Children from six years up who already own plastic bricks want a robot they can build, pose and drive. We need a tracked remote-control robot, sold as a kit, with a head, arms and gripping hands. Its bricks must fit those the children have. Its drive unit comes ready assembled and must also work and charge by itself, because owners will put it into models of their own.

We are a toy maker and sell loose elements as well as kits, so new shapes should be useful elsewhere. We have a toolroom, moulding, decorating and packing lines, and steady suppliers of stampings, turned parts, springs, rubber, electronics, small motors, cells, fasteners and print.

The robot is driven indoors on dry floors and low carpet, up the odd ramp, and then stands posed on a shelf. It must charge from an ordinary lead without being taken apart.

| Need | Target or limit |
|---|---|
| Volume | 100,000 a year |
| Factory cost | 16 dollars at most |
| Mass | 700 g at most |
| Undercarriage footprint | 160 mm wide, 190 mm long at most |
| Height, one arm straight up | 350 mm at most |
| Speed on the level | 0.2 m/s at least |
| Ramp | starts and climbs at 10 degrees without falling over |
| Supply | 3.7 V, 2.2 W on average, for 0.6 h |
| Load held in each hand | 10 g, in any pose |
| Brick system | pitch 8.0; stud 4.9 x 1.7; plate 3.2 high; pin hole 4.9; cross axle 4.75 mm |
| Charging plug | standard micro-USB B, grip up to 10.6 x 8.5 mm |
| Safety | EN 71-1 and EN IEC 62115; cell reached only with a tool |

## Design

I start with the load on the tracks. At 700 g, a 10 degree ramp pulls back with 0.7 x 9.81 x sin 10 = 1.2 N. I allow 0.7 N for drag and 0.7 N for getting away at 1 m/s². That makes 2.6 N, or 1.3 N a track. The arms give the second load: an arm of about 42 g with its centre 56 mm out asks 23 N mm at the shoulder, and 10 g at 133 mm adds 13.

**What gets a motor**

The figure needs three neck axes, six in each arm and hand, and two brows: 17 in all. Even at a dollar each, servos would spend more than the whole cost aim. So only the tracks are driven, and everything else is set by hand and stays put by friction or clicks. Two motors, one a track, steer without a clutch.

**Two motors in 42 mm**

The tracks stand 80 mm apart and are 38 wide, which leaves 42 mm between them. The drive case is 40 wide. A brushed motor of size 130 is 25 mm long with 7.6 of shaft, so two end to end need 65 mm. I lay both across the case instead, one behind the other with their flats facing, and each drives out to its own side.

A flat case between the tracks would fill the space between the axles and still need a waist built on top. Stood upright, 78 mm high, the case is the waist. The torso sits on two pins in its roof and is tied by plates to the studs on its front.

The sprocket has 10 pockets at a link pitch of 12, so a turn carries the robot 120 mm, and 0.2 m/s asks 100 rpm. The motor turns 13,000 rpm free, and I use it near 9,100. Two gear stages would need about 8.8 : 1 each, and at module 0.5 that is a wheel of 44 mm, too big for a case 40 deep. Three stages of 4, 4 and 4.8 give 76.8 : 1 and 118 rpm.

At that speed the motor gives about 0.54 mN m. With 73 % through the gears that is 0.54 x 76.8 x 0.73 = 30 N mm at the sprocket. The ramp start asks 1.3 N x 19.4 mm = 25. At the current limit there are about 100 N mm.

Moulded gears, the middle ones on 2 mm steel pins, suit the price better than a metal gearbox. The motor pinions and output gears are nylon and the four gears between them acetal, so the first and last meshes pair unlike plastics. The middle mesh is acetal on acetal, to keep one cluster gear for both places. That pair wears faster, so its life is still open: it needs a running test, and another plastic for one of the two if it fails.

2.2 W for 0.6 h is 1.32 Wh. A 3.7 V, 400 mAh pouch cell holds 1.48. It lies in its own bay, low at the back behind a bulkhead, with 1.3 mm left for swelling. Each motor bridge is limited to 1 A from the cell, which can give 4.

**A tall body on short tracks**

The wheelbase is 72 mm, six links. The sprocket is smaller than the pulleys and sits 3.8 mm lower, so the lower run lies flat. Half the sprocket, half the pulley and two runs make 23 links to within 0.2 mm. The hinges' 0.1 mm play leaves about 2 mm of slack in the loop, and I need no tensioner.

With the torso so high, I estimate that it rears at 7 to 9 degrees, which the ramp exceeds. A wheelbase of 96 mm would help, but it adds four links a side and a third more scrub in a turn. I put a free wheel 55 mm behind the sprockets and 3.7 mm off the floor. It touches after 4 degrees and stays clear in ordinary driving.

Each link carries a rubber pad, since bare acetal may slip on a polished ramp. Two lipped plugs hold it in the link's holes. It stands 0.4 mm beyond the ribs and is 9.8 long on a link of 11.2, so that rubber also bears when a hinge passes under an axle. The 46 pads weigh about 10 g, most of which the links save by their lower ribs.

With a friction of 0.6 and all the weight on the ends of the tracks, a turn on the spot asks 0.6 x 6.8 x 36 / 80 = 1.8 N a track, or 42 N mm at the sprocket with the drag. That is more than the 30 that the motor gives at 9,100 rpm and 0.4 A (level driving asks 0.35 x 19.4 = 7), and takes about 0.4 + 0.6 x (42 - 30) / (100 - 30) = 0.5 A a motor. The controller opens a bridge after a second over 0.7 A, which a friction near 1 would reach, so long turns are to be tested, and the pads made of a harder rubber if they trip it.

The front cross member pushes onto the case's front studs. Studs hold well in shear and peel easily, so a four-hole beam on each side ties the side beam to the shell and takes the idlers' load.

**Joints that stay where a child leaves them**

A friction pin alone might hold the shoulder with 50 N mm when new and half that once the plastic relaxes, less than the 36 needed. I add a sprung ring with two noses in a collar of 36 notches. Two noses at 4.2 N, on 40 degree ramps with friction, give 2 x 4.2 x 1.25 x 8.5 = 89 N mm.

The head is light enough for friction. Its roll and tilt pins are thick slit acetal tubes, 4.99 mm in a 4.9 hole. Pressing 18 N/mm over 6 mm at a friction of 0.2, they hold 18 x 6 x 0.2 x 2.45 = 53 N mm. I expect about 25 after relaxation, against 13 from the head.

**Bricks, tools and grip**

Bricks, beams, wheels and case parts are ABS, which shrinks little and evenly. A 4.88 mm stud goes into a 4.8 socket, so the gripping faces must be held to 0.02 in hardened tools. Most pins, the axles and the links are acetal, because they flex or slide. At this volume everything of plastic is injection moulded.

Most bricks open downward and need no slide; those with side studs or cross holes get slides. One tool serves every colour of a shape, and most shapes serve both sides of the robot. That keeps the tools fewer; whether they fit the cost aim isn't worked out yet. Deep bricks have 0.6 degree of draft, with the gripping depth kept straight.

**Room for the plug**

The drive case has a charging socket in the middle of its front, for use by itself. On the robot, two curved slopes flank it and leave 8.2 mm, and a plug grip may be 10.6 wide. I want the slopes there for the look of the front. So a second socket lies on an ear of the same board and opens through the right flank, over 20 mm above the track. A diode behind each socket keeps one from feeding the other.

The motor and cell leads rise through clips to a deck above the gears and end in keyed plugs on the back of the board. No wire leaves the case. The board's controller has a radio; the remote control itself is still to be designed.

**Putting it together**

At the factory, motors, pins and gears go on the gear frame and the cell is taped into its bay. The board is screwed to the front cover over the button, and the cover is pressed on the frame's tab. The leads are plugged in while all lies open. Then two shells close over it with three screws.

The owner adds tail, cross member, side beams, wheels and tracks, presses the pads into each closed track, then builds torso, arms and head. To change the cell, the undercarriage comes off first.

**Check against the brief**

- Volume: met in kind; every plastic piece is moulded and the rest is bought or made as standard electronics.
- Cost: not costed; pieces, tools, assembly and packing have to be summed against the 16 dollars before release. Hand-set joints, shared tools, plastic gears and one board serve it.
- Mass: met on paper. My budget is 540 g; a tally of the pieces comes nearer 620. To be weighed.
- Footprint: met, 144 mm over the front axles' ends and 165 from track to tail wheel.
- Height: met, about 305 mm to the raised fingertips.
- Speed: 0.24 m/s by calculation; to be tested.
- Low carpet: not shown. Its drag has to be measured against the 0.7 N allowed, and a turn on it against 30 + 70 x 0.3 / 0.6 = 65 N mm at 0.7 A, since the controller stops a longer turn above that.
- Ramp: the torque suffices; grip and balance are to be tested. With a fifth of the weight on the tail wheel, the links need a friction of 0.18 / 0.8 = 0.22 to climb and more to get away, since that loads the tail wheel further; acetal may miss this on polished floors. Getting away at 1 m/s² asks at least (1.2 + 0.7) / (0.8 x 6.8) = 0.35, so each link carries a rubber pad. The pads' grip is to be tested on a polished ramp, and the balance with them in a sudden reversal, which the controller must soften if the robot tips; they add to the cost, and scrub harder in a turn, which asks more of the motors and the cell.
- Supply: one 3.7 V cell; 1.48 / 2.2 = 0.67 h at the stated draw, to be tested. At 30 N mm a track the motors alone take 2 x 0.4 x 3.7 = 3.0 W, so the average over level runs, ramps and turns has to be worked out first.
- Hand load: the shoulder holds 89 against 36 N mm by calculation, and 89 x 0.25 / 0.38 = 59 once the ring's preload has crept away. Elbow, forearm twist, fingers and thumb rely on friction alone; what relaxation leaves of it has to be worked out against the load, and they are to be tested.
- Brick system: met by the sizes (pitch 8.0, stud 4.88 x 1.7, plate 3.2, pin hole 4.9, axle 4.75 mm); grip to be tested. The new joints, hands and wheels plug on by the same studs, pins and axles, so they serve other models too.
- Charging: met at the side socket, with the right arm swung clear of it. On the built robot the front one can't be reached.
- Safety: the cell lies behind three screws; both standards are to be tested.
- Remote control: missed. The robot has its radio, but the model has no hand control to go with it, so neither the robot nor the drive case by itself can be driven yet. The hand control's case, keys, supply and radio have to be worked out and costed.

Two weak spots remain. The links run 1.0 mm from the case, and play can bring them against it, so their corners are bevelled to slide past its edges. The case screws sit 16 mm down in wells 4.5 mm wide and need a slim driver.

design.py (build123d, millimetres) builds the pieces and their assembly, and ends with product, the parts list, where each made piece names the folder of its shop programs. Part 1 of 3:

FILE: design.py
"""Tracked remote-control robot, built from a kit of moulded bricks round a two-motor drive case."""

import math
from collections import defaultdict, namedtuple
from functools import cache

from build123d import *


# ---- The brick system: studs, sockets, pin holes and cross axles have the sizes of the common 8 mm toy brick.
# Its fits ask for hardened tools that hold the gripping faces and the gears' bores to 0.02.
PITCH = 8.0
PLATE = 3.2
BRICK = 3 * PLATE
GAP = 0.2  # between two neighbours
UNIT = PITCH - GAP
STUD_D = 4.88
STUD_H = 1.7
STUD_BORE = 3.0
STUD_CORE = (2.8, 1.0)  # the hollow under a closed stud: diameter, and the crown that is left
SOCKET = 4.8  # room for a stud between wall, tube and peg
ROOF = 1.05
GRIP = PLATE - ROOF  # depth of a socket that has no draft
SKIN = 1.2  # of rims and wedges
SLOPE_ROOF = 1.1
LAND = 3.0  # of a deep hole, that has no draft
TUBE_D = PITCH * math.sqrt(2) - SOCKET  # what fits between four studs
TUBE_BORE = SOCKET  # a tube takes a stud too
TUBE_WALL = 0.95  # thicker than the common brick's, and so notched for the four studs round it
PEG_D = PITCH - SOCKET
DRAFT = 0.6
LEAN = math.tan(math.radians(DRAFT))
LEAD_IN = 0.3
SLOPE_EDGE = 2.2  # height of a slope's thin end
HOLE_D = 4.9
HOLE_Z = 5.6  # holes and side studs, above a brick's base
COUNTERBORE_D = 5.9
COUNTERBORE = 0.8
HOLE_BOSS_D = 6.8
PIN_D = HOLE_D + 0.08
PIN_BORE = 3.1
PIN_BARB = 0.25  # of a lip, beyond the hole
PIN_LIP = 0.7
PIN_COLLAR_D = 5.7
PIN_SLOT = (1.2, 4.4)  # width, depth
AXLE_D = 4.75
AXLE_ARM = 1.8
CROSS_D = AXLE_D - 0.04  # an axle hole grips the tips of the four arms
CROSS_ARM = 1.82
BUSH_D = 7.4
BUSH_SLIT = (1.0, 4.4)  # width, length

# ---- Special elements
ROUND_D = 2 * PITCH - GAP
DISH_D = 32.0
HUB_D = 20.0  # shoulder collar
HUB_END = 12.8  # from the middle of its brick
HUB_DISC_D = 24.0
HUB_DISC = 2.9
CLICKS = 36  # notches in the shoulder collar
CLICK_R = 8.3
CLICK_DEPTH = 0.25
CLICK_LIFT = 0.38  # of a nose on the land between two notches; the rest over the depth is its preload
CLICK_RAMP = 40  # degrees
CLICK_RECESS = 3.0
CLICK_PEG = (6.4, 7.8, 1.8, 1.6)  # from and to radius, width, height
NOSE_D = 10.4  # socket for the twist of the upper arm
NOSE_END = 15.4
BALL_D = 14.4  # elbow
BALL_H = 5.2
BALL_REACH = 2 * PITCH  # from the middle of the forearm's brick
KNUCKLE_REACH = 9.0
KNUCKLE_HOLE = 3.2
FINGER_ROOT = 4.6
FINGER_DROP = 1.6  # of a finger's underside below its knuckle
LUG_REACH = 22.0  # thumb hinge, from the middle of its plate
WEDGE_NOTCHES = [(k - 0.5) * PITCH for k in range(3)]  # in a shoulder wedge's flank, for the studs of the next row
CONNECTOR_L = 8.0
FORK_L = 10.4  # from the hub's end to the holes
FORK_HUB = 6.0
BROW_PLATE = 4.0
EYE_D = 23.2
EYE_H = 5.6
LENS_D = 20.4
LENS_SEAT = 3.6  # above the face
EYE_X = 2.5 * PITCH
BRIDGE_X = 1.5 * PITCH
NECK_GEAR = (1.0, 24, 5.4)  # module, teeth, width
CRANK = 7.2
NECK_PIN = (HOLE_D + 0.09, 2.2)  # diameter and bore of the pins on which the head rolls and tilts

# ---- Tracks
LINK_PITCH = 12.0
LINK_W = 38.0
LINK_L = 11.2
LINK_UNDER = 3.0  # heights above the hinge line
LINK_FACE = 4.1
LINK_CREST = 4.6  # of the ribs; only the rubber pad reaches the tread
LINK_TREAD = 5.0
LINK_LAND = 3.5  # the lips of the pad's plugs catch below it
LINK_PAD = (9.0, 5.8, 9.8, 4.0)  # its two blocks: how far out, width, length; then the width of the bar between them
LINK_RIB = 1.8  # three of them, evenly spaced round the track
LINK_BAR = 2.4
LINK_EYE = 4.6
LINK_HOOK = (2.6, 5.8)  # from, to, on each side of the middle
LINK_CHEEK = (6.0, 7.8)
LINK_LEAD = 0.8  # bevel of the guiding faces, from the hinge line to the tips
LINK_CORNER = (0.5, 1.2)  # bevel of the plate's corners, across and along the track: it leads them past the case's edges
SPROCKET_TEETH = 10
SPROCKET_R = LINK_PITCH / 2 / math.sin(math.pi / SPROCKET_TEETH)
SPROCKET_W = 4.0
SPROCKET_WEB = 2.0
PULLEY_LINKS = 12  # links that would close round a pulley
PULLEY_R = LINK_PITCH / 2 / math.sin(math.pi / PULLEY_LINKS)
PULLEY_D = 50.6
PULLEY_W = 3.8
RUN_LINKS = 6
TRACK_X = 5 * PITCH
WHEELBASE = 9 * PITCH
DROP = PULLEY_R - SPROCKET_R  # of the rear axle, so that the lower run lies flat
FRONT_Y = -42.4
FRONT_Z = PULLEY_R + LINK_TREAD
REAR_Y = FRONT_Y + math.sqrt(WHEELBASE**2 - DROP**2)
REAR_Z = FRONT_Z - DROP
CARRIER = 11  # studs long
TAIL_WHEEL = (21.0, 6.0)  # diameter, width

# ---- Body
CHEST_TOP = FRONT_Z + 20 * PITCH
BACK_Y = 15 * PLATE  # the torso's level 0; its studs point forward
SHOULDER_X = 9 * PITCH  # middle of an upper arm
ELBOW_DOWN = 6 * PITCH

# ---- Pose, in degrees; left, right
SHOULDER_SWING = (25, 145)
ARM_TWIST = (15, 12)
ELBOW_OPEN = (58, 92)  # 90 is a straight arm
FINGER_SPREAD = 9
THUMB_OPEN = (-14, 8)
THUMB_PADS = 35
NECK_PAN = 4
NECK_ROLL = 11
NECK_TILT = 8
BROW_LIFT = 15

# ---- Drive case: y from its front face, z from the front axle
CASE_Y = BACK_Y - 12 * PLATE
CASE_W = 40.0
CASE_D = 40.0
CASE_TOP = 60.0
CASE_BOTTOM = -18.4
CASE_STEP = (30.4, 51.0)
CASE_WALL = 1.6
CASE_INNER = CASE_W / 2 - CASE_WALL
BAY_D = 46.4  # depth of the case over the cell's bay, low at its back
BAY_TOP = 14.8
CASE_LUG = (26.4, 56.0)
LUG_RIDGE = (26.0, 57.0, 7.8)  # y, z, diameter
FRONT_SCREW = (6.8, -13.2)
REAR_SCREW = (40.6, FRONT_SCREW[1])
CASE_SCREWS = [CASE_LUG, FRONT_SCREW, REAR_SCREW]
DOWELLED = [CASE_LUG, REAR_SCREW]  # here the left shell's boss ends in a spigot
SPIGOT = (4.4, 0.15, 2.0)  # diameter, play, and how far it stands past the middle
SCREW_BOSS = {1: 5.8, -1: 6.4}  # in the left and in the right shell
SCREW_WELL = 4.5  # for the head
SCREW_SEAT = 3.7  # from the middle
CASE_PINS = (7.2, 16.8)
SADDLE_TOP = 8 * PITCH
SADDLE_FLOOR = 1.0  # under its two pin holes
ANCHORS = (PITCH / 2, 1.5 * PITCH)  # axle holes for the chassis, in line with the side beams
TAIL_Z = -14.0
TAIL_PINS = [BAY_D + GAP + (k + 0.5) * PITCH for k in range(2)]  # pin holes for the tail
COVER_EDGE = 3.4  # of the shells, above and below the cover
TONGUE = (1.6, 3.2)  # the cover's tongues, from and to
FLANGE = (16.9, 18.2, 7.0)  # along each side of the cover: from and to x, depth
LOCKS_Z = (12.0, 27.0, 39.0)  # the shells' pegs pass through the flanges here
LOCK = (5.0, 5.0)  # height, depth
COVER_RIBS = (20.0, 44.0)
TAB_Z = (-8.0, 6.0)  # the frame's web ends in a tab, on which the cover is pressed
BUTTON_Z = 4.5 * PITCH
BUTTON_D = 6.2
BUTTON_GAP = 0.3  # before it meets the switch
SWITCH_TRAVEL = 0.25
SEAM_X = 5.2
LAMP_X = 7.5
PORT_Z = 3.5 * PITCH
PORT = (6.9, 1.85, 4.9)  # micro-USB B: width and height of the mouth, and how high it stands on the board
PORT_WALL = 0.3
PORT_DEPTH = 3.5
PORT_WINDOW = (8.6, 3.8)
RECESS = 0.6  # round the port, and of the two squares below it
BOARD_Y = 5.0
BOARD_T = 1.0
BOARD_W = 32.0
BOARD_Z = (7.0, 54.0)
BOARD_EAR = (CASE_INNER - 2 * GAP, 9.2, 0.8)  # it carries the side port: reach from the middle, height, radius of its corners
SIDE_PORT_Z = BOARD_Z[1] - BOARD_EAR[1] / 2  # in the right flank, with room for the 10.6 x 8.5 grip of a standard micro-USB B plug
SIDE_PORT = (5.6, 0.6, 1.3)  # its length, the lip that is part of it, and how far it overhangs the ear
PORT_AXIS = PORT[1] / 2 + PORT_WALL  # of the side port, above the board
BOARD_SCREWS = [(x, COVER_RIBS[0]) for x in (-12.0, 12.0)]
BOARD_SCREW = (1.7, 4.5, 1.35)  # diameter, length, pilot hole
BOARD_HOLE = 2.0
SWITCH_H = 1.5
Plug = namedtuple("Plug", "wide thick socket long mated pitch wall")
CELL_PLUG = Plug(7.4, 5.75, 7.0, 7.5, 9.8, 2.5, 0.8)  # JST XH, two poles
MOTOR_PLUG = Plug(5.9, 4.5, 6.0, 6.85, 8.0, 2.0, 0.6)  # JST PH, two poles
PLUG_X = 9.0  # of a motor's socket; the cell's is in the middle
PLUG_Z = 50.4
PIN_ROW = PLUG_Z + 0.55
BOARD_RESTS = [(x, PLUG_Z) for x in (-5.0, 5.0)]
WIRE_D = 0.9
WIRE_X = 16.4  # where the leads rise through their clips
CELL_LEADS = (35.7, 36.65)
SCREW_D = 2.2
SCREW_PILOT = 1.7
SCREW_CLEAR = 2.4
WEB = 1.6
PARTITION = 1.4  # at its root
DECK_Z = 46.1  # plugs and leads lie above it, gears below
BULKHEAD_Y = 35.0  # the cell lies behind it, the gears in front
GUARD_Z = 22.4  # on the left the bulkhead rises so far beside the cell's leads
CELL = (32.0, 20.0, 8.0)
CELL_Z = 1.0
PAD_T = 0.5
MODULE = 0.5
PINION_TEETH = 10
WHEEL_TEETH = 40
OUTPUT_TEETH = 48
PINION_SHIFT = 0.4
BACKLASH = 0.07  # off each gear's teeth
SHAFT_D = 2.0
SHAFT_SEAT = 1.98  # a light press; the shells shut the shafts in
PINION_BORE = 1.95
SHAFT_FLOOR = 4.1  # inner end of the first gear's shaft
CLUSTER = (3.8, 2.2, 0.3)  # lengths of pinion, wheel and thrust boss
CLUSTER_X = (11.9, 8.6)  # inner ends of the first and the second
OUTPUT_X = (2.0, 6.6, 8.9, 11.7, 14.8)  # stub, hub, teeth, shoulder, journal; the teeth pass outside the end of the second shaft's boss
OUTPUT_JOURNAL = 7.0
OUTPUT_STUB = 4.0
OUTPUT_PLAY = 0.15
OUTPUT_FLOOR = 10.4  # of the axle socket; the axle's far end then passes through the carrier and its round plate
OUTPUT_GRIP = 4.67  # across that socket, as moulded: in room air the nylon swells to the size of the other axle holes
MOTOR_D = 20.1
MOTOR_FLATS = 15.1
MOTOR_BODY = 25.0
MOTOR_CAP = 5.0
MOTOR_BOSS = (6.1, 1.6)
MOTOR_END = (2.3, 0.6)  # lengths of the boss on its end cap, and of the shaft's end beyond that
MOTOR_SHAFT = 7.6
MOTOR_TAB = (6.6, 2.0, 2.6)  # both stand above the axis: how far, how far to each side, length
MOTOR_X = 10.4  # its front face; its end cap stays 1.1 from the other side's first wheel
MOTOR_ROOM = 0.3  # behind it, for the scatter of its length
STAGE = MODULE * (PINION_TEETH + WHEEL_TEETH) / 2
LAST_STAGE = MODULE * (PINION_TEETH + OUTPUT_TEETH) / 2
TRAIN_SPREAD = 18.4  # degrees; the left train leans forward, the right one back
OUTPUT_AT = Vector(REAR_Y - CASE_Y, -DROP)
SECOND_AT = OUTPUT_AT + Vector(0, LAST_STAGE).rotate(Axis.Z, -11)
FIRST_AT = {side: SECOND_AT + Vector(0, STAGE).rotate(Axis.Z, side * TRAIN_SPREAD) for side in (1, -1)}
MOTOR_AT = {side: 2 * FIRST_AT[side] - SECOND_AT for side in (1, -1)}

X, Y, Z = Vector(1, 0, 0), Vector(0, 1, 0), Vector(0, 0, 1)
UP = (Align.CENTER, Align.CENTER, Align.MIN)


# ======================================================================== features that the elements share

Port = namedtuple("Port", "kind at way length")  # a stud, socket, pin, hole, axle or cross: where it starts, and how it runs


def port(kind, at, way=Z, length=STUD_H):
    return Port(kind, tuple(Vector(at)), tuple(way), length)


def element(builder, *ports):
    """The finished piece, with the places where others plug into it."""
    part = builder.part
    part.ports = [one for some in ports for one in (some if isinstance(some, list) else [some])]
    return part


def cells(long, wide):
    return [((i - (long - 1) / 2) * PITCH, (j - (wide - 1) / 2) * PITCH) for i in range(long) for j in range(wide)]


def box(xs, ys, zs, mode=Mode.ADD):
    with Locations(tuple(sum(span) / 2 for span in (xs, ys, zs))):
        Box(*(abs(span[1] - span[0]) for span in (xs, ys, zs)), mode=mode)


def turned(profile, at=(0, 0, 0), way=Z, mode=Mode.ADD):
    """Revolves (radius, height) points about a line."""
    frame = Plane(at, z_dir=way)
    with BuildSketch(Plane(at, x_dir=frame.x_dir, z_dir=-frame.y_dir)) as section:
        with BuildLine():
            Polyline(*profile, close=True)
        make_face()
    revolve(section.sketch, Axis(at, way), mode=mode)


def rod(d, start, end, at=(0, 0, 0), way=Z, mode=Mode.ADD, draft=False):
    """A round from start to end along a line; with draft it is d across at its end and wider at its start."""
    wider = abs(end - start) * LEAN * draft
    turned([(0, start), (d / 2 + wider, start), (d / 2, end), (0, end)], at, way, mode)


def block(long, wide, high):
    with BuildSketch() as outline:
        Rectangle(long * PITCH - GAP, wide * PITCH - GAP)
    extrude(outline.sketch, high, taper=DRAFT * (high > PLATE))


@cache
def stud(hollow, sunk):
    bore = STUD_BORE / 2 * hollow
    with BuildPart() as knob:
        turned([(bore, -sunk), (STUD_D / 2, -sunk), (STUD_D / 2, STUD_H - LEAD_IN), (STUD_D / 2 - LEAD_IN, STUD_H), (bore, STUD_H)])
    return knob.part


def studs(points, high, hollow=False):
    if points:
        with Locations(*[(x, y, high) for x, y in points]):
            add(stud(hollow, 0))
    return [port("stud", (x, y, high)) for x, y in points]


def side_studs(x, points, hollow=True):
    with Locations(*[Location((x, y, z), (0, 90, 0)) for y, z in points]):
        add(stud(hollow, 0.4))
    return [port("stud", (x, y, z), X) for y, z in points]


def sockets(points, z=0):
    return [port("socket", (x, y, z)) for x, y in points]


@cache
def post(bore, high):
    """A tube between four studs or, without a bore, a peg between two; it thickens toward the roof."""
    r, top, deep = bore / 2 + TUBE_WALL if bore else PEG_D / 2, high + 1, high > PLATE
    inside = [(bore / 2 - deep * top * LEAN, top), (bore / 2 + deep * LEAN, -1)] if bore else [(0, top), (0, -1)]
    with BuildPart() as pillar:
        turned([(r, -1), *[(r, GRIP)] * deep, (r + deep * (top - GRIP) * LEAN, top), *inside])
        if bore:
            with Locations(*cells(2, 2)):
                Cylinder(SOCKET / 2, 2 * (STUD_H + GAP if deep else top), mode=Mode.SUBTRACT)
    return pillar.part


def room(long, wide, high, bore=TUBE_BORE):
    """The hollow under an element."""
    with BuildPart() as void:
        with BuildSketch():
            Rectangle((long - 1) * PITCH + SOCKET, (wide - 1) * PITCH + SOCKET)
        extrude(amount=GRIP)
        if high > GRIP + 0.1:
            extrude(void.faces().sort_by(Axis.Z)[-1], high - GRIP, taper=DRAFT)
        if long * wide > 1:
            with Locations(*cells(max(long - 1, 1), max(wide - 1, 1))):
                add(post(bore if min(long, wide) > 1 else 0, high), mode=Mode.SUBTRACT)
    return void.part


def hole(at, way, length=UNIT):
    """A pin hole with its two counterbores; at is its middle."""
    end, r, wide = length / 2, HOLE_D / 2, COUNTERBORE_D / 2
    mouth = [(r, end - COUNTERBORE), (wide - 0.04, end - COUNTERBORE), (wide, end + 0.2), (0, end + 0.2)]
    turned([(radius, -height) for radius, height in mouth[::-1]] + mouth, at, way, Mode.SUBTRACT)
    return port("hole", Vector(at) - way * end, way, length)


def cross_section(plane, d, arm):
    with BuildSketch(plane) as section:
        Rectangle(d + 1, arm)
        Rectangle(arm, d + 1)
        Circle(d / 2, mode=Mode.INTERSECT)
    return section.sketch


def cross(at, way, length=UNIT, blind=False, d=CROSS_D, flare=0.12):
    """An axle hole; at is its middle. A deep one grips in its middle, or at its floor, and flares toward its mouths."""
    start, across = Vector(at) - way * (length / 2), Z if abs(way.Z) < 0.5 else X
    extrude(cross_section(Plane(start, x_dir=across, z_dir=way), d, CROSS_ARM), length, mode=Mode.SUBTRACT)
    run = (length if blind else length / 2) - LAND
    for out in [way, -way][: 2 - blind] if run > 0.5 else []:
        mouth = cross_section(Plane(Vector(at) + out * (length / 2), x_dir=across, z_dir=-out), d + 2 * flare, CROSS_ARM + 2 * flare)
        extrude(mouth, run + 0.4, taper=math.degrees(math.atan(flare / run)), mode=Mode.SUBTRACT)
    return port("cross", start, way, length)


def bore(kind, at, way, length=UNIT):
    return hole(at, way, length) if kind == "o" else cross(at, way, length)


def hole_boss(at, way, length, up=BRICK - HOLE_Z - ROOF / 2):
    """What stands round a hole inside a brick, up to the roof."""
    with BuildSketch(Plane(at, x_dir=Z, z_dir=way)) as saddle:
        Circle(HOLE_BOSS_D / 2)
        Polygon((0, -HOLE_BOSS_D / 2), (up, -HOLE_BOSS_D / 2 - up * LEAN), (up, HOLE_BOSS_D / 2 + up * LEAN), (0, HOLE_BOSS_D / 2), align=None)
    extrude(saddle.sketch, length / 2, both=True)


def drafted_both_ways(sketch, thick, mode=Mode.ADD):
    for way in (1, -1):
        extrude(sketch, way * thick / 2, taper=DRAFT * (thick > 6), mode=mode)


def pin_end(start, end, way=Z, across=X, barb=PIN_BARB, d=PIN_D):
    """A friction pin from start to end. Its two lips stand out across its slot, so that they close to the size of the hole; ramps lead them in and out."""
    r, neck, crest = d / 2, end - PIN_LIP, d / 2 - 0.04
    turned([(0, start), (r, start), (r, neck + 0.3), (r - 0.1, end), (0, end)], way=way)
    for side in (1, -1):
        turned([(0, neck), (crest - barb, neck), (crest, neck + 0.2), (crest, neck + 0.3), (crest - barb - 0.1, end), (0, end)], across * side * barb, way)
    return port("pin", way * start, way, end - start)


def slit(start, end, draft=0):
    """Opens one side of a hollow pin along z, so that it springs like a roll pin and goes in by hand."""
    with BuildSketch(Plane.XY.offset(start)) as opening:
        Rectangle(PIN_SLOT[0], PIN_COLLAR_D / 2 + 0.2, align=(Align.CENTER, Align.MIN))
    extrude(opening.sketch, end - start, taper=draft, mode=Mode.SUBTRACT)


def axle_end(start, end, way=Z):
    extrude(cross_section(Plane(way * start, x_dir=Y, z_dir=way), AXLE_D, AXLE_ARM), end - start)
    turned([(AXLE_D / 2 - 0.4, end), (AXLE_D, end), (AXLE_D / 2 + 0.1, end - 0.5)], way=way, mode=Mode.SUBTRACT)
    return port("axle", way * start, way, end - start)


def spur(teeth, module, shift=0.0, backlash=BACKLASH, z=0.0):
    """Involute teeth of 20 degrees; one points along +x."""
    pressure, pitch_r = math.radians(20), module * teeth / 2
    base, tip, root = pitch_r * math.cos(pressure), pitch_r + module * ((1.0 if shift < 0 else 0.9) + shift), pitch_r - module * (1.2 - shift)
    involute = lambda r: math.tan(a := math.acos(min(base / r, 1))) - a
    half = lambda r: (module * (math.pi / 2 + 2 * shift * math.tan(pressure)) - backlash) / (2 * pitch_r) + involute(pitch_r) - involute(r)
    polar = lambda r, a: (r * math.cos(a), r * math.sin(a))
    foot, step = max(base, root), 2 * math.pi / teeth
    flank = (foot, (2 * foot + tip) / 3, tip)
    with BuildSketch(Plane.XY.offset(z)) as outline:
        with BuildLine():
            for middle in [k * step for k in range(teeth)]:
                for side in (1, -1):
                    ThreePointArc(*[polar(r, middle + side * half(r)) for r in flank])
                    if root < foot:
                        Line(polar(root, middle + side * half(foot)), polar(foot, middle + side * half(foot)))
                Line(polar(tip, middle - half(tip)), polar(tip, middle + half(tip)))
                Line(polar(root, middle + half(foot)), polar(root, middle + step - half(foot)))
        make_face()
    return outline.sketch


# ======================================================================== plates, bricks and tiles; the long side lies along x

@cache
def brick(long, wide, high, knobs=None, hollow=False, cored=True, bore=TUBE_BORE):
    with BuildPart() as piece:
        block(long, wide, high)
        add(room(long, wide, high - ROOF, bore), mode=Mode.SUBTRACT)
        top = studs(cells(long, wide) if knobs is None else knobs, high, hollow)
        if cored and knobs is None and not hollow:
            with Locations(*[(x, y, high - ROOF) for x, y in cells(long, wide)]):
                Cone(STUD_CORE[0] / 2 + 0.04, STUD_CORE[0] / 2, ROOF + STUD_H - STUD_CORE[1], align=UP, mode=Mode.SUBTRACT)
    return element(piece, top, sockets(cells(long, wide)))


def make_plate_1x1():
    return brick(1, 1, PLATE)


def make_plate_1x2():
    return brick(2, 1, PLATE)


def make_plate_1x3():
    return brick(3, 1, PLATE)


def make_plate_1x4():
    return brick(4, 1, PLATE)


def make_plate_1x6():
    return brick(6, 1, PLATE)


def make_plate_1x8():
    return brick(8, 1, PLATE)


def make_plate_2x2():
    return brick(2, 2, PLATE, cored=False)


def make_plate_2x3():
    return brick(3, 2, PLATE)


def make_plate_2x4():
    return brick(4, 2, PLATE)


def make_plate_2x6():
    return brick(6, 2, PLATE)


def make_plate_2x8():
    return brick(8, 2, PLATE)


def make_plate_4x4():
    return brick(4, 4, PLATE)


def make_plate_4x6():
    return brick(6, 4, PLATE)


def make_plate_6x6():
    return brick(6, 6, PLATE)


def make_brick_1x1():
    return brick(1, 1, BRICK)


def make_brick_1x2():
    return brick(2, 1, BRICK)


def make_brick_1x4():
    return brick(4, 1, BRICK)


def make_brick_1x6():
    return brick(6, 1, BRICK)


def make_brick_2x2():
    return brick(2, 2, BRICK)


def make_brick_2x4():
    return brick(4, 2, BRICK)


def make_tile_1x1():
    return brick(1, 1, PLATE, ())


def make_tile_1x2():
    return brick(2, 1, PLATE, ())


def make_tile_1x3():
    return brick(3, 1, PLATE, ())


def make_tile_1x4():
    return brick(4, 1, PLATE, ())


def make_tile_1x8():
    return brick(8, 1, PLATE, ())


def make_tile_2x2():
    return brick(2, 2, PLATE, ())


def make_tile_2x4():
    return brick(4, 2, PLATE, ())


def make_jumper_1x2():
    return brick(2, 1, PLATE, ((0, 0),), hollow=True)


def make_jumper_2x2():
    return brick(2, 2, PLATE, ((0, 0),), hollow=True)


def make_ear_plate():
    return brick(4, 1, PLATE, ((-1.5 * PITCH, 0), (1.5 * PITCH, 0)), hollow=True)


@cache
def make_inverted_tile():
    with BuildPart() as piece:
        block(2, 2, PLATE)
        chamfer(piece.faces().sort_by(Axis.Z)[0].edges().sort_by(Axis.X)[-1], 2.0)
        top = studs(cells(2, 2), PLATE, hollow=True)
    return element(piece, top)


@cache
def make_carrier():
    """Plate 2 x 11 whose tubes are open as pin holes."""
    plate = brick(CARRIER, 2, PLATE, bore=HOLE_D)
    with BuildPart() as piece:
        add(plate)
        with Locations(*cells(CARRIER - 1, 1)):
            Cylinder(HOLE_D / 2, 3 * PLATE, mode=Mode.SUBTRACT)
    return element(piece, plate.ports)


@cache
def make_eye_plate():
    """Plate 2 x 2 with a rounded end and a pin hole."""
    eye, half = 1.5 * PITCH, PITCH - GAP / 2
    with BuildPart() as piece:
        add(brick(2, 2, PLATE))
        with BuildSketch():
            with BuildLine():
                Polyline((half + 0.5, half), (half, half), (half, -half), (half + 0.5, -half))
                ThreePointArc((half + 0.5, -half), (2 * half + 0.5, 0), (half + 0.5, half))
            make_face()
        extrude(amount=PLATE)
        rod(HOLE_D, -1, PLATE, (eye, 0, 0), mode=Mode.SUBTRACT)
        rod(COUNTERBORE_D, PLATE - 0.9, PLATE, (eye, 0, 0), mode=Mode.SUBTRACT)
    return element(piece, brick(2, 2, PLATE).ports, port("hole", (eye, 0, 0), Z, PLATE))


# ======================================================================== slopes; they fall toward +x

def slope_profile(long, high, form, inset):
    end, top, edge = long * PITCH / 2, high - inset, SLOPE_EDGE - inset
    with BuildSketch(Plane.XZ) as profile:
        with BuildLine():
            if form == "bow":
                ThreePointArc((-end, edge), (0, top), (end, edge))
                Polyline((end, edge), (end, -1), (-end, -1), (-end, edge))
            elif form == "corner":
                radius = 6.4
                RadiusArc((end - radius, top), (end - inset, high - radius), radius - inset)
                Polyline((end - inset, high - radius), (end - inset, -1), (-end, -1), (-end, top), (end - radius, top))
            else:
                if form == "straight":
                    Line((-end, top), (end, edge))
                else:
                    TangentArc((-end, top), (end, edge), tangent=(1, 0))
                Polyline((end, edge), (end, -1), (-end, -1), (-end, top))
        make_face()
    return profile.sketch


@cache
def slope(long, wide, high, form="curved"):
    with BuildPart() as void:
        add(room(long, wide, high))
        extrude(slope_profile(long, high, form, SLOPE_ROOF), wide * PITCH, both=True, mode=Mode.INTERSECT)
    with BuildPart() as piece:
        block(long, wide, high + 1)
        extrude(slope_profile(long, high, form, 0), wide * PITCH, both=True, mode=Mode.INTERSECT)
        add(void.part, mode=Mode.SUBTRACT)
    return element(piece, sockets(cells(long, wide)))


def make_slope_1x1():
    return slope(1, 1, 2 * PLATE, "straight")


def make_slope_1x2():
    return slope(1, 2, 2 * PLATE, "straight")


def make_curved_slope_1x2():
    return slope(2, 1, 2 * PLATE)


def make_curved_slope_2x2():
    return slope(2, 2, 2 * PLATE)


def make_curved_slope_1x3():
    return slope(3, 1, BRICK)


def make_curved_slope_1x4():
    return slope(4, 1, BRICK)


def make_curved_slope_2x4():
    return slope(4, 2, BRICK)


def make_bow_1x4():
    return slope(4, 1, 2 * PLATE, "bow")


def make_bow_2x2():
    return slope(2, 2, 1.5 * PLATE, "bow")


def make_corner_brick():
    return slope(1, 1, BRICK, "corner")


def wedge_body(long, wide, level, wings, inset):
    """A curved ridge whose flanks fall to a tapering outline. It stays level for the first studs; wings are the sides that have a flank."""
    start, end = (level - long / 2) * PITCH, long * PITCH / 2 + 0.2
    ridge, radius = (wide * PITCH - GAP) / 2, ((end - start) ** 2 + (BRICK - SLOPE_EDGE) ** 2) / (2 * (BRICK - SLOPE_EDGE))

    def section(x, share):
        top = BRICK - radius + math.sqrt(radius**2 - (share * (end - start)) ** 2) - inset
        flank = PITCH - share * (PITCH - 0.6)
        sides = [[(s * (ridge + flank - 1.2 * inset), -1), (s * (ridge + flank - 1.2 * inset), 1.6 - 0.7 * inset), (s * (ridge - inset), top)] if s in wings
                 else [(s * (ridge + 1), -1), (s * (ridge + 1), top)] for s in (1, -1)]
        with BuildSketch(Plane.YZ.offset(x)) as outline:
            Polygon(*sides[0], *sides[1][::-1], align=None)
        return outline.sketch

    with BuildPart() as body:
        loft([section(start + (end - start) * k / 4, k / 4) for k in range(5)])
        if level:
            extrude(section(start, 0), -level * PITCH)
    return body.part


@cache
def make_chest_wedge():
    long, wide = 3, 2
    with BuildPart() as void:
        with BuildSketch():
            Rectangle((long - 1) * PITCH + SOCKET, (wide + 3) * PITCH)
        extrude(amount=BRICK, taper=DRAFT)
        add(wedge_body(long, wide, 0, (1, -1), SKIN), mode=Mode.INTERSECT)
        with Locations(*cells(long - 1, 1)):
            add(post(TUBE_BORE, BRICK), mode=Mode.SUBTRACT)
    with BuildPart() as piece:
        block(long, wide + 3, BRICK + 1)
        add(wedge_body(long, wide, 0, (1, -1), 0), mode=Mode.INTERSECT)
        add(void.part, mode=Mode.SUBTRACT)
    return element(piece, sockets(cells(long, wide)))


@cache
def make_left_wedge():
    long, level = 6, 2
    with BuildPart() as void:
        add(room(long, 1, BRICK))
        with BuildSketch():
            with Locations((-0.9 * PITCH, PITCH + 0.1)):
                Rectangle(3.8 * PITCH, PITCH + 1)
        extrude(amount=BRICK, taper=DRAFT)
        add(wedge_body(long, 1, level, (1,), SKIN), mode=Mode.INTERSECT)
    with BuildPart() as piece:
        with BuildSketch():
            with Locations((0, PITCH)):
                Rectangle(long * PITCH - GAP, 3 * PITCH - GAP)
        extrude(amount=BRICK + 1, taper=DRAFT)
        add(wedge_body(long, 1, level, (1,), 0), mode=Mode.INTERSECT)
        add(void.part, mode=Mode.SUBTRACT)
        for x in WEDGE_NOTCHES:
            box((x - STUD_D / 2, x + STUD_D / 2), (PITCH - STUD_D / 2, 2 * PITCH), (0, STUD_H + 0.1), Mode.SUBTRACT)
        top = studs(cells(long, 1)[:level], BRICK)
    return element(piece, top, sockets(cells(long, 1)))


@cache
def make_right_wedge():
    with BuildPart() as piece:
        add(make_left_wedge())
        mirror(about=Plane.XZ, mode=Mode.REPLACE)
    return element(piece, make_left_wedge().ports)


# ======================================================================== bricks with side studs and holes; both run along x

@cache
def stud_brick(wide):
    with BuildPart() as piece:
        add(brick(1, wide, BRICK, hollow=True))
        side = side_studs(PITCH / 2, [(y, HOLE_Z) for _, y in cells(1, wide)])
    return element(piece, side, brick(1, wide, BRICK, hollow=True).ports)


def make_side_stud_brick_1x1():
    return stud_brick(1)


def make_side_stud_brick_1x2():
    return stud_brick(2)


def make_side_stud_brick_1x4():
    return stud_brick(4)


@cache
def make_bracket():
    """Plate 1 x 2 with a hanging flange of 2 x 2 studs."""
    inner, outer, half, foot = UNIT / 2, PITCH / 2 + PLATE / 2, PITCH - GAP / 2, PLATE - 2 * PITCH + GAP
    with BuildPart() as piece:
        add(brick(1, 2, PLATE))
        with BuildSketch(Plane.XZ):
            Polygon((inner, PLATE), (inner, 0), (inner + GAP, 0), (inner + GAP - foot * LEAN, foot), (outer, foot), (outer, PLATE), align=None)
        extrude(amount=half, both=True)
        side = side_studs(outer, [(y, PLATE - PITCH + z) for y, z in cells(2, 2)])
    return element(piece, side, brick(1, 2, PLATE).ports)


@cache
def holed_brick(wide, kind, places, high=BRICK):
    """places: (y, z) of its holes."""
    with BuildPart() as piece:
        add(brick(1, wide, high, hollow=True))
        for y, z in places[:1] if high > BRICK else places:
            hole_boss((0, y, z), X, SOCKET + 1, high - z - ROOF / 2)
        if high > BRICK:  # the lower hole lies open between the two sockets
            box((-SOCKET / 2, SOCKET / 2), (-PITCH / 2, PITCH / 2), (0, places[0][1] + 0.4), Mode.SUBTRACT)
        holes = [bore(kind, (0, y, z), X) for y, z in places]
    return element(piece, holes, brick(1, wide, high, hollow=True).ports)


def make_holed_brick_1x1():
    return holed_brick(1, "o", ((0, HOLE_Z),))


def make_holed_brick_1x2():
    return holed_brick(2, "o", ((0, HOLE_Z),))


def make_axle_brick_1x2():
    return holed_brick(2, "+", ((0, HOLE_Z),))


def make_twin_axle_brick():
    return holed_brick(2, "+", ((-PITCH / 2, HOLE_Z), (PITCH / 2, HOLE_Z)))


def make_tall_holed_brick():
    return holed_brick(2, "o", ((0, PITCH / 2), (0, 1.5 * PITCH)), 5 * PLATE)


@cache
def make_shoulder_slope():
    """Brick 1 x 4 that ends in a curve, with an axle hole across its middle."""
    def profile(inset):
        end, top = 2 * PITCH, BRICK - inset
        with BuildSketch(Plane.XZ) as side:
            with BuildLine():
                TangentArc((0, top), (end, 2 * SLOPE_EDGE - inset), tangent=(1, 0))
                Polyline((end, 2 * SLOPE_EDGE - inset), (end, -1), (-end, -1), (-end, top), (0, top))
            make_face()
        return side.sketch

    with BuildPart() as void:
        add(room(4, 1, BRICK))
        extrude(profile(SKIN), PITCH, both=True, mode=Mode.INTERSECT)
    with BuildPart() as piece:
        block(4, 1, BRICK + 1)
        extrude(profile(0), PITCH, both=True, mode=Mode.INTERSECT)
        add(void.part, mode=Mode.SUBTRACT)
        hole_boss((0, 0, HOLE_Z), Y, SOCKET + 1)
        axle = cross((0, 0, HOLE_Z), Y)
        top = studs(cells(4, 1)[:2], BRICK)
    return element(piece, axle, top, sockets(cells(4, 1)))


@cache
def make_brow_plate():
    """Thick plate 1 x 2 with a pin hole across one end."""
    pivot, outer = -PITCH / 2, PITCH / 2
    with BuildPart() as piece:
        block(2, 1, BROW_PLATE)
        rod(UNIT - GAP, -UNIT / 2 + 0.05, UNIT / 2 - 0.05, (pivot, 0, 0), Y)
        with Locations((outer, 0)):
            add(room(1, 1, BROW_PLATE - ROOF), mode=Mode.SUBTRACT)
        eye = hole((pivot, 0, 0), Y)
        top = studs(cells(2, 1), BROW_PLATE, hollow=True)
    return element(piece, eye, top)


# ======================================================================== round elements

@cache
def round_plate(d, kind):
    """kind: a "tile" with a hole, or a "wide" plate over four rows."""
    reach = math.hypot(1.5 * PITCH if kind == "wide" else PITCH / 2, PITCH / 2)
    with BuildPart() as piece:
        Cylinder(d / 2, PLATE, align=UP)
        with BuildSketch():
            Circle(reach + SOCKET / 2 if kind == "wide" else d / 2 - SKIN)
            if kind != "wide":
                with PolarLocations(reach, 4, 45):  # notches in the rim for the studs below
                    Rectangle(PITCH, SOCKET, align=(Align.MIN, Align.CENTER))
        extrude(amount=GRIP, mode=Mode.SUBTRACT)
        add(post(HOLE_D, GRIP) & Box(d, d, GRIP, align=UP, mode=Mode.PRIVATE))
        rod(HOLE_D, -1, PLATE + 1, mode=Mode.SUBTRACT)
        top = studs([] if kind == "tile" else cells(2, 2), PLATE)
    return element(piece, top, sockets(cells(2, 2)))


def make_round_tile_2x2():
    return round_plate(ROUND_D, "tile")


def make_round_plate_4x4():
    return round_plate(DISH_D, "wide")


@cache
def make_round_tile_1x1():
    with BuildPart() as piece:
        Cylinder(UNIT / 2, PLATE, align=UP)
        fillet(piece.edges().sort_by(Axis.Z)[-1], 0.3)
        Cylinder(SOCKET / 2, GRIP, align=UP, mode=Mode.SUBTRACT)
    return element(piece, sockets([(0, 0)]))


@cache
def make_dish():
    r, tube, high = DISH_D / 2, TUBE_D / 2, 2 * PLATE
    with BuildPart() as piece:
        with BuildSketch(Plane.XZ):
            with BuildLine():
                TangentArc((0, high), (r, PLATE - 0.4), tangent=(1, 0))
                Polyline((r, PLATE - 0.4), (r, 0), (r - SKIN, 0), (r - SKIN, PLATE - 1.2))
                ThreePointArc((r - SKIN, PLATE - 1.2), (r / 2, high - 2.1), (tube + 0.03, high - 1.4))
                Polyline((tube + 0.03, high - 1.4), (tube, GRIP), (tube, 0), (TUBE_BORE / 2, 0), (TUBE_BORE / 2 - 0.06, high - SKIN), (0, high - SKIN), (0, high))
            make_face()
        revolve(axis=Axis.Z)
        with Locations((0, 0, high)):
            add(stud(True, 0.4))
    return element(piece, sockets(cells(2, 2)))


# ======================================================================== beams and connectors; the main holes run along z

@cache
def beam(holes, thick=UNIT):
    """holes: o for a pin, + for an axle."""
    with BuildPart() as piece:
        with BuildSketch() as outline:
            SlotCenterToCenter((len(holes) - 1) * PITCH, UNIT)
        drafted_both_ways(outline.sketch, thick)
        ports = [bore(kind, (x, 0, 0), Z, thick) for kind, (x, _) in zip(holes, cells(len(holes), 1))]
    return element(piece, ports)


def make_beam_2():
    return beam("oo")


def make_axle_beam_2():
    return beam("++")


def make_beam_3():
    return beam("ooo")


def make_axle_beam_3():
    return beam("+o+")


def make_beam_4():
    return beam("oooo")


def make_beam_7():
    return beam("ooooooo")


def make_thin_beam_5():
    return beam("oo+oo", PULLEY_W)


@cache
def make_thumb_pad():
    """Two eyes with a waist between them."""
    with BuildPart() as piece:
        with BuildSketch() as outline:
            with Locations(*cells(2, 1)):
                Circle(UNIT / 2)
            Rectangle(PITCH, 6.0)
        drafted_both_ways(outline.sketch, UNIT)
        ports = [hole((x, 0, 0), Z) for x, _ in cells(2, 1)]
    return element(piece, ports)


@cache
def make_cross_block_3():
    """Two axle holes along z, and a pin hole between them along y."""
    with BuildPart() as piece:
        with BuildSketch() as outline:
            SlotCenterToCenter(2 * PITCH, UNIT)
        drafted_both_ways(outline.sketch, UNIT)
        ports = [hole((0, 0, 0), Y), *(cross((x, 0, 0), Z) for x in (-PITCH, PITCH))]
    return element(piece, ports)


@cache
def make_cross_block_2():
    """A pin hole along z, and one a pitch further along y."""
    with BuildPart() as piece:
        with BuildSketch() as outline:
            Circle(UNIT / 2)
            with Locations((PITCH / 2, 0)):
                Rectangle(PITCH, UNIT)
        drafted_both_ways(outline.sketch, UNIT)
        rod(UNIT - 0.1, -UNIT / 2 + 0.05, UNIT / 2 - 0.05, (PITCH, 0, 0), Y)
        ports = [hole((0, 0, 0), Z), hole((PITCH, 0, 0), Y)]
    return element(piece, ports)


@cache
def make_connector():
    """A pin hole along z and an axle socket along x."""
    floor = UNIT / 2 - 0.1
    with BuildPart() as piece:
        with BuildSketch() as eye:
            Circle(UNIT / 2)
        drafted_both_ways(eye.sketch, UNIT)
        rod(BUSH_D - 0.2, 0, CONNECTOR_L - 0.1, way=X)
        with BuildSketch(Plane.YZ.offset(PITCH / 2)) as flutes:  # between the socket's arms
            with GridLocations(6.0, 6.0, 2, 2):
                Rectangle(2.0, 2.0)
        extrude(flutes.sketch, CONNECTOR_L - PITCH / 2 - SKIN, mode=Mode.SUBTRACT)
        ports = [hole((0, 0, 0), Z), cross(((floor + CONNECTOR_L) / 2, 0, 0), X, CONNECTOR_L - floor)]
    return element(piece, ports)


@cache
def make_fork():
    """Two cheeks with a pin hole along y, on a hub with an axle hole along x."""
    inner, outer, yoke = PITCH / 2 + 0.1, PITCH - 0.1, FORK_L - FORK_HUB
    with BuildPart() as piece:
        with BuildSketch() as outline:
            with Locations((-(yoke + PLATE) / 2, 0)):
                Rectangle(yoke + PLATE, 2 * outer)
            with Locations((-yoke / 2, 0)):
                Rectangle(yoke, 2 * inner, mode=Mode.SUBTRACT)
        drafted_both_ways(outline.sketch, UNIT)
        for side in (1, -1):
            rod(UNIT - 0.1, inner + 0.05, outer - 0.05, way=Y * side)
        rod(BUSH_D - 0.2, -FORK_L, -yoke - 1, way=X)
        eyes = hole((0, 0, 0), Y, 2 * outer)
        hub = cross((-FORK_L + FORK_HUB / 2, 0, 0), X, FORK_HUB)
    return element(piece, eyes, hub)


# ======================================================================== pins, axles and bushes; they run along z

def slot(start, end):
    """Lets a pin's end close up as its lip goes through a hole."""
    box((-PIN_SLOT[0] / 2, PIN_SLOT[0] / 2), (-PITCH, PITCH), (start, end), Mode.SUBTRACT)


@cache
def friction_pin(long, collar):
    end = long * PITCH / 2 - GAP / 2
    with BuildPart() as piece:
        for way in (1, -1):
            pin_end(0, end, way=Z * way)
        if collar:
            rod(PIN_COLLAR_D, -COUNTERBORE, COUNTERBORE)
        for way in (1, -1):
            rod(PIN_BORE - end * LEAN * 2, end, 0, way=Z * way, mode=Mode.SUBTRACT, draft=True)
            slot(way * (end - PIN_SLOT[1]), way * PITCH * long)
        slit(-end, end)
    return element(piece, port("pin", (0, 0, -end), Z, 2 * end))


def make_pin():
    return friction_pin(2, True)


@cache
def make_plain_pin():
    """A pivot of the neck: a thick slit ring without lips. It presses 18 N a mm on the fork's 6 mm of land,
    and at a friction of 0.2 holds 50 N mm when new and 25 once it has relaxed; the head asks 13 at most."""
    (d, hollow), end = NECK_PIN, PITCH - GAP / 2
    r = d / 2
    with BuildPart() as piece:
        turned([(0, -end), (r - 0.2, -end), (r, 0.6 - end), (r, end - 0.6), (r - 0.2, end), (0, end)])
        for way in (1, -1):
            rod(hollow - end * LEAN, end, 0, way=Z * way, mode=Mode.SUBTRACT, draft=True)
        slit(-end, end)
    return element(piece, port("pin", (0, 0, -end), Z, 2 * end))


def make_long_pin():
    return friction_pin(3, False)


@cache
def axle_pin(axle):
    end = PITCH - GAP / 2
    with BuildPart() as piece:
        pin = pin_end(0, end, way=-Z)
        rod(PIN_COLLAR_D, -COUNTERBORE, 0)
        rod(PIN_BORE - 0.2, -end, -1.2, mode=Mode.SUBTRACT, draft=True)
        slot(PIN_SLOT[1] - end, -PITCH)
        slit(-end, -1.2)
        shaft = axle_end(0, axle - GAP / 2)
    return element(piece, pin, shaft)


def make_axle_pin():
    return axle_pin(PITCH)


def make_long_axle_pin():
    return axle_pin(1.5 * PITCH)


@cache
def make_cap_pin():
    end = PITCH - GAP
    with BuildPart() as piece:
        turned([(0, PLATE), (UNIT / 2 - 0.3, PLATE), (UNIT / 2, PLATE - 0.3), (UNIT / 2, 0), (PIN_D / 2, 0), (PIN_D / 2, LEAD_IN - end), (PIN_D / 2 - LEAD_IN, -end), (0, -end)])
        rod(PIN_BORE - 0.2, -end, 1.2, mode=Mode.SUBTRACT, draft=True)
        slit(-end, 0, DRAFT)
    return element(piece, port("pin", (0, 0, 0), -Z, end))


@cache
def make_cap_axle():
    with BuildPart() as piece:
        shaft = axle_end(0, 3 * PITCH - GAP, -Z)
        turned([(0, 0), (3.4, 0), (3.4, 1.1), (3.1, 1.4), (0, 1.4)])
    return element(piece, shaft)


@cache
def axle(long):
    end = (long * PITCH - GAP) / 2
    with BuildPart() as piece:
        for way in (1, -1):
            axle_end(0, end, Z * way)
    return element(piece, port("axle", (0, 0, -end), Z, 2 * end))


def make_short_axle():
    return axle(1.5)


def make_axle_2():
    return axle(2)


def make_axle_3():
    return axle(3)


def make_axle_6():
    return axle(6)


def make_axle_7():
    return axle(7)


def make_axle_8():
    return axle(8)


@cache
def make_bush():
    """Its slim end fits between four studs; two slits let it spring on its axle."""
    r, waist, end = BUSH_D / 2, TUBE_D / 2, UNIT / 2
    with BuildPart() as piece:
        turned([(0, -end), (waist, -end), (waist, 1.9 - end), (r, 1.9 - end), (r, 2.9 - end), (waist, 3.2 - end), (waist, end - 1.5), (r, end - 1.2), (r, end), (0, end)])
        grip = cross((0, 0, 0), Z)
        with BuildSketch(Plane.XZ):
            SlotOverall(BUSH_SLIT[1], BUSH_SLIT[0], rotation=90)
        extrude(amount=BUSH_D, both=True, mode=Mode.SUBTRACT)
    return element(piece, grip)


@cache
def make_half_bush():
    r, waist, end = BUSH_D / 2, TUBE_D / 2, PULLEY_W / 2
    with BuildPart() as piece:
        turned([(0, -end), (r, -end), (r, 0.9 - end), (waist, -0.4), (waist, 0.4), (r, end - 0.9), (r, end), (0, end)])
        grip = cross((0, 0, 0), Z, PULLEY_W)
    return element(piece, grip)


@cache
def make_spacer():
    with BuildPart() as piece:
        with BuildSketch() as outline:
            Circle(HOLE_BOSS_D / 2)
        drafted_both_ways(outline.sketch, UNIT)
        r, end = HOLE_D / 2, UNIT / 2 + 0.1
        turned([(0, -end), (r + 0.04, -end), (r, -LAND), (r, LAND), (r + 0.04, end), (0, end)], mode=Mode.SUBTRACT)
    return element(piece, port("hole", (0, 0, -UNIT / 2), Z, UNIT))


# ======================================================================== joint elements

def socket_bore(end):
    """A pin hole through the wall of a brick 2 x 2; the lip catches inside."""
    wall = PITCH - PEG_D / 2
    rod(HOLE_D, wall - 0.5, end, (0, 0, HOLE_Z), X, Mode.SUBTRACT)
    turned([(0, end - 0.4), (HOLE_D / 2, end - 0.4), (HOLE_D / 2 + 0.4, end), (0, end)], (0, 0, HOLE_Z), X, Mode.SUBTRACT)
    return port("hole", (wall, 0, HOLE_Z), X, end - wall)


def nose_root(half, end):
    """Joins a collar to the wall of its brick."""
    box((PITCH - 0.4, end), (-half, half), (0, BRICK - 0.1))


def click_point(tip, deep):
    """The outline of a nose or notch that points along +x."""
    half = deep / math.tan(math.radians(CLICK_RAMP))
    return (tip - deep, -half), (tip, 0), (tip - deep, half)

@cache
def make_shoulder_socket():
    r, floor = HUB_D / 2, HUB_END - CLICK_RECESS
    with BuildPart() as piece:
        add(brick(2, 2, BRICK, cored=False))
        nose_root(PITCH - 0.3, PITCH + 0.3)
        turned([(0, PITCH), (3.0, PITCH), (r, PITCH + 0.25), (r - 0.1, HUB_END), (CLICK_R, HUB_END), (CLICK_R, floor), (4.1, floor), (4.0, HUB_END), (0, HUB_END)], (0, 0, HOLE_Z), X)
        with BuildSketch(Plane((floor, 0, HOLE_Z), x_dir=Y, z_dir=X)):
            with PolarLocations(0, CLICKS, 180 / CLICKS):
                Polygon(*click_point(CLICK_R + CLICK_DEPTH, CLICK_DEPTH + 0.1), align=None)
        extrude(amount=CLICK_RECESS, mode=Mode.SUBTRACT)
        eye = socket_bore(HUB_END)
    return element(piece, eye, brick(2, 2, BRICK).ports)


@cache
def make_shoulder_disc():
    """A friction pin for the chest below, an axle for the arm above."""
    r, end = HUB_DISC_D / 2, HUB_END - PITCH + PEG_D / 2 + 0.3 + PIN_LIP
    with BuildPart() as piece:
        turned([(0, 0), (4.2, 0), (r, 0.4), (r, HUB_DISC - 0.4), (4.2, HUB_DISC), (0, HUB_DISC)])
        pin = pin_end(0, end, way=-Z)
        slot(-1, -end)
        shaft = axle_end(HUB_DISC, HUB_DISC + 2 * PITCH)
        inner, outer, wide, high = CLICK_PEG
        for side in (1, -1):  # the click ring's pegs slide in these
            box((side * (inner - CLICK_LIFT - GAP), side * (outer + GAP)), (-wide / 2 - 0.1, wide / 2 + 0.1), (0, high), Mode.SUBTRACT)
    return element(piece, pin, shaft)


@cache
def make_click_ring():
    """Its two noses press 4 N each into the collar's notches: 90 N mm, and the pin's friction 50 more, against 36 of a level arm with its load."""
    inner, outer, wide, high = CLICK_PEG
    with BuildPart() as piece:
        with BuildSketch():
            Circle(CLICK_R - 0.5)
            Circle(CLICK_R - 1.3, mode=Mode.SUBTRACT)
            with PolarLocations(0, 2):
                Polygon((inner, -wide / 2), *click_point(CLICK_R + CLICK_LIFT, wide / 2 * math.tan(math.radians(CLICK_RAMP))), (inner, wide / 2), align=None)
        extrude(amount=0.1 - CLICK_RECESS)
        for side in (1, -1):
            box((side * inner, side * outer), (-wide / 2, wide / 2), (0, high))
    return element(piece)


@cache
def make_twist_socket():
    with BuildPart() as piece:
        add(brick(2, 2, BRICK, cored=False))
        hole_boss((0, 0, HOLE_Z), Y, PITCH + SOCKET + 1)
        nose_root(NOSE_D / 2 + 0.5, PITCH)
        turned([(0, PITCH), (NOSE_D / 2 + 0.3, PITCH), (NOSE_D / 2, PITCH + 1.5), (NOSE_D / 2 - 0.2, NOSE_END), (0, NOSE_END)], (0, 0, HOLE_Z), X)
        across = hole((0, 0, HOLE_Z), Y, 2 * PITCH - GAP)
        with BuildSketch():  # room for the lip of a pin from either side
            Rectangle(HOLE_BOSS_D + 0.6, 2.0)
        extrude(amount=BRICK - ROOF, taper=DRAFT, mode=Mode.SUBTRACT)
        eye = socket_bore(NOSE_END)
    return element(piece, across, eye, brick(2, 2, BRICK).ports)


def half_ball(at, way):
    r = BALL_D / 2
    frame = Plane(at, z_dir=way)
    with BuildSketch(Plane(at, x_dir=frame.x_dir, z_dir=-frame.y_dir)) as section:
        with BuildLine():
            TangentArc((r, 0.05), (4.0, BALL_H), tangent=(-0.05, 1))
            Polyline((4.0, BALL_H), (0, BALL_H), (0, 0.05), (r, 0.05))
        make_face()
    revolve(section.sketch, Axis(at, way))


@cache
def make_elbow_disc():
    """The lower half of the elbow: its pin points up, and the pin of the twist along -x."""
    collar = ELBOW_DOWN - 3 * PITCH - NOSE_END - 0.1
    end = ELBOW_DOWN - 4 * PITCH + PEG_D / 2 + 0.2 + PIN_LIP
    with BuildPart() as piece:
        half_ball((0, 0, 0), -Z)
        with BuildSketch(Plane.XY.offset(-1.6)):  # four pockets
            Circle(BALL_D / 2 - 1.7)
            Circle(2.0, mode=Mode.SUBTRACT)
            with PolarLocations(0, 2):
                Rectangle(BALL_D, 1.2, mode=Mode.SUBTRACT)
            Rectangle(1.2, BALL_D, mode=Mode.SUBTRACT)
        extrude(amount=-BALL_H, mode=Mode.SUBTRACT)
        with BuildSketch(Plane.YZ.offset(-collar)):
            Circle(3.8)
            with Locations((0, 4 - 0.05)):
                Rectangle(8, 8, mode=Mode.SUBTRACT)
        extrude(amount=collar - BALL_D / 2 + 1.5)
        rod(7.6, BALL_D / 2 + 0.2, collar, way=-X)
        twist = pin_end(collar, end, -X, Y)
        box((-end - 1, -collar - 1.2), (-0.6, 0.6), (-PITCH, PITCH), Mode.SUBTRACT)
        elbow = pin_end(-0.1, BALL_H + 0.1, barb=0.2)
        rod(PIN_BORE - 0.2, BALL_H + 1, 0.6, mode=Mode.SUBTRACT, draft=True)
        box((-0.5, 0.5), (-PIN_D, PIN_D), (1.4, PITCH), Mode.SUBTRACT)
    return element(piece, twist, elbow)


@cache
def make_elbow_brick():
    """Brick 2 x 2 with an axle hole along y and the upper half of the elbow."""
    centre = (BALL_REACH, 0, HOLE_Z)
    with BuildPart() as piece:
        add(brick(2, 2, BRICK, cored=False))
        hole_boss((0, 0, HOLE_Z), Y, PITCH + SOCKET + 1)
        half_ball(centre, Z)
        with BuildSketch(Plane.YZ.offset(PITCH - 0.3)):
            Polygon((-4.4, HOLE_Z + 0.05), (4.4, HOLE_Z + 0.05), (4.2, HOLE_Z + 2), (2.2, BRICK - 0.2), (-2.2, BRICK - 0.2), (-4.2, HOLE_Z + 2), align=None)
        extrude(amount=4.6)
        rod(HOLE_D, -1, BALL_H, centre, mode=Mode.SUBTRACT)
        rod(COUNTERBORE_D, BALL_H - COUNTERBORE, BALL_H + 1, centre, mode=Mode.SUBTRACT)
        shaft = cross((0, 0, HOLE_Z), Y, 2 * PITCH - GAP)
    return element(piece, shaft, port("hole", centre, Z, BALL_H), brick(2, 2, BRICK).ports)


@cache
def make_knuckle():
    with BuildPart() as piece:
        with BuildSketch():
            with Locations((KNUCKLE_REACH / 2, 0)):
                Rectangle(KNUCKLE_REACH + UNIT, UNIT)
            fillet(vertices().group_by(Axis.X)[-1], 3.6)
        extrude(amount=PLATE)
        add(room(1, 1, GRIP), mode=Mode.SUBTRACT)
        rod(KNUCKLE_HOLE, -1, PLATE, (KNUCKLE_REACH, 0, 0), mode=Mode.SUBTRACT)
        top = studs([(0, 0)], PLATE)
    return element(piece, top, sockets([(0, 0)]), port("hole", (KNUCKLE_REACH, 0, 0), Z, PLATE))


@cache
def make_finger():
    """A slope 1 x 2 that hangs by a lug and a split pin; z = 0 is the underside of its knuckle."""
    middle, lug, pin = FINGER_ROOT + PITCH, PLATE + 0.1, KNUCKLE_HOLE + 0.08
    with BuildPart() as piece:
        with Locations((middle, 0, -FINGER_DROP)):
            add(slope(2, 1, 2.25 * PLATE, "straight"))
        with BuildSketch(Plane.XY.offset(lug)):
            Circle(2.5)
            with Locations((FINGER_ROOT / 2 + 0.4, 0)):
                Rectangle(FINGER_ROOT + 0.8, 3.6)
        extrude(amount=1.9)
        pin_end(-lug, PIN_LIP + 0.1, -Z, barb=0.15, d=pin)
        box((-0.5, 0.5), (-pin, pin), (-2, lug - 0.8), Mode.SUBTRACT)
    return element(piece, port("pin", (0, 0, lug), -Z, lug))


@cache
def make_lug_plate():
    """Plate 2 x 3 with two lugs for the thumb."""
    with BuildPart() as piece:
        add(brick(3, 2, PLATE, cored=False))
        for side in (1, -1):
            with BuildSketch(Plane((0, side * 0.75 * PITCH, PLATE / 2), x_dir=X, z_dir=Y)):
                with Locations((LUG_REACH, 0)):
                    Circle(UNIT / 2)
                root = 1.5 * PITCH - 1
                Polygon((root, -PLATE / 2), (root + 1.2, -PLATE / 2), (LUG_REACH - 1, -3.7), (LUG_REACH - 1, 3.7), (root + 1.2, PLATE / 2), (root, PLATE / 2), align=None)
            extrude(amount=PULLEY_W / 2, both=True)
        rod(HOLE_D, -PITCH, PITCH, (LUG_REACH, 0, PLATE / 2), Y, Mode.SUBTRACT)
    return element(piece, port("hole", (LUG_REACH, -PITCH, PLATE / 2), Y, 2 * PITCH), brick(3, 2, PLATE).ports)


# ======================================================================== face and neck

@cache
def make_eye_rim():
    """A cup on a hollow peg; z = 0 is the face, and the bridge passes behind the cup."""
    r, seat, back = EYE_D / 2, LENS_D / 2, 1.6
    with BuildPart() as piece:
        turned([(1.4, back + 0.8), (1.5, -6.0), (PIN_D / 2 - LEAD_IN, -6.0), (PIN_D / 2, LEAD_IN - 6.0), (PIN_D / 2, 0), (4.0, 0), (4.0, back), (r - 0.8, back), (r, back + 0.8),
                (r, EYE_H - 0.4), (r - 0.4, EYE_H), (seat + LEAD_IN, EYE_H), (seat, EYE_H - LEAD_IN), (seat, LENS_SEAT), (seat - 1, LENS_SEAT), (seat - 1.4, back + 1.2), (1.8, back + 1.2)])
        slit(-6.0, 0, DRAFT)
    return element(piece, port("pin", (0, 0, 0), -Z, 6.0), port("hole", (0, 0, LENS_SEAT), Z, EYE_H - LENS_SEAT))


@cache
def make_lens():
    r, rim, crown, wall = LENS_D / 2 + 0.04, EYE_H - LENS_SEAT, 5.6, 1.4
    with BuildPart() as piece:
        with BuildSketch(Plane.XZ):
            with BuildLine():
                TangentArc((0, crown), (r, rim), tangent=(1, 0))
                Polyline((r, rim), (r, 0), (r - wall, 0), (r - wall, rim - 0.6))
                TangentArc((0, crown - wall), (r - wall, rim - 0.6), tangent=(1, 0))
                Line((0, crown - wall), (0, crown))
            make_face()
        revolve(axis=Axis.Z)
    return element(piece, port("pin", (0, 0, 0), Z, rim))


@cache
def make_bridge():
    """The bar between the eyes; z = 0 is the face."""
    end, axis = EYE_X - EYE_D / 2 - 0.2, 4.4
    with BuildPart() as piece:
        rod(4.2, -end, end, (0, 0, axis), X)
        for side in (1, -1):
            rod(6.0, end - 2.4, end, (0, 0, axis), X * side)
            box((side * (end - 2.2), side * (BRIDGE_X + 2.8)), (-2.6, 2.6), (0, 1.3))
            box((side * (end - 2.2), side * (end - 0.2)), (-2.0, 2.0), (1, axis))
            turned([(0, 0), (PIN_D / 2, 0), (PIN_D / 2, -STUD_H), (PIN_D / 2 - LEAD_IN, -STUD_H - LEAD_IN), (0, -STUD_H - LEAD_IN)], (side * BRIDGE_X, 0, 0))
    return element(piece, [port("pin", (side * BRIDGE_X, 0, 0), -Z, STUD_H) for side in (1, -1)])
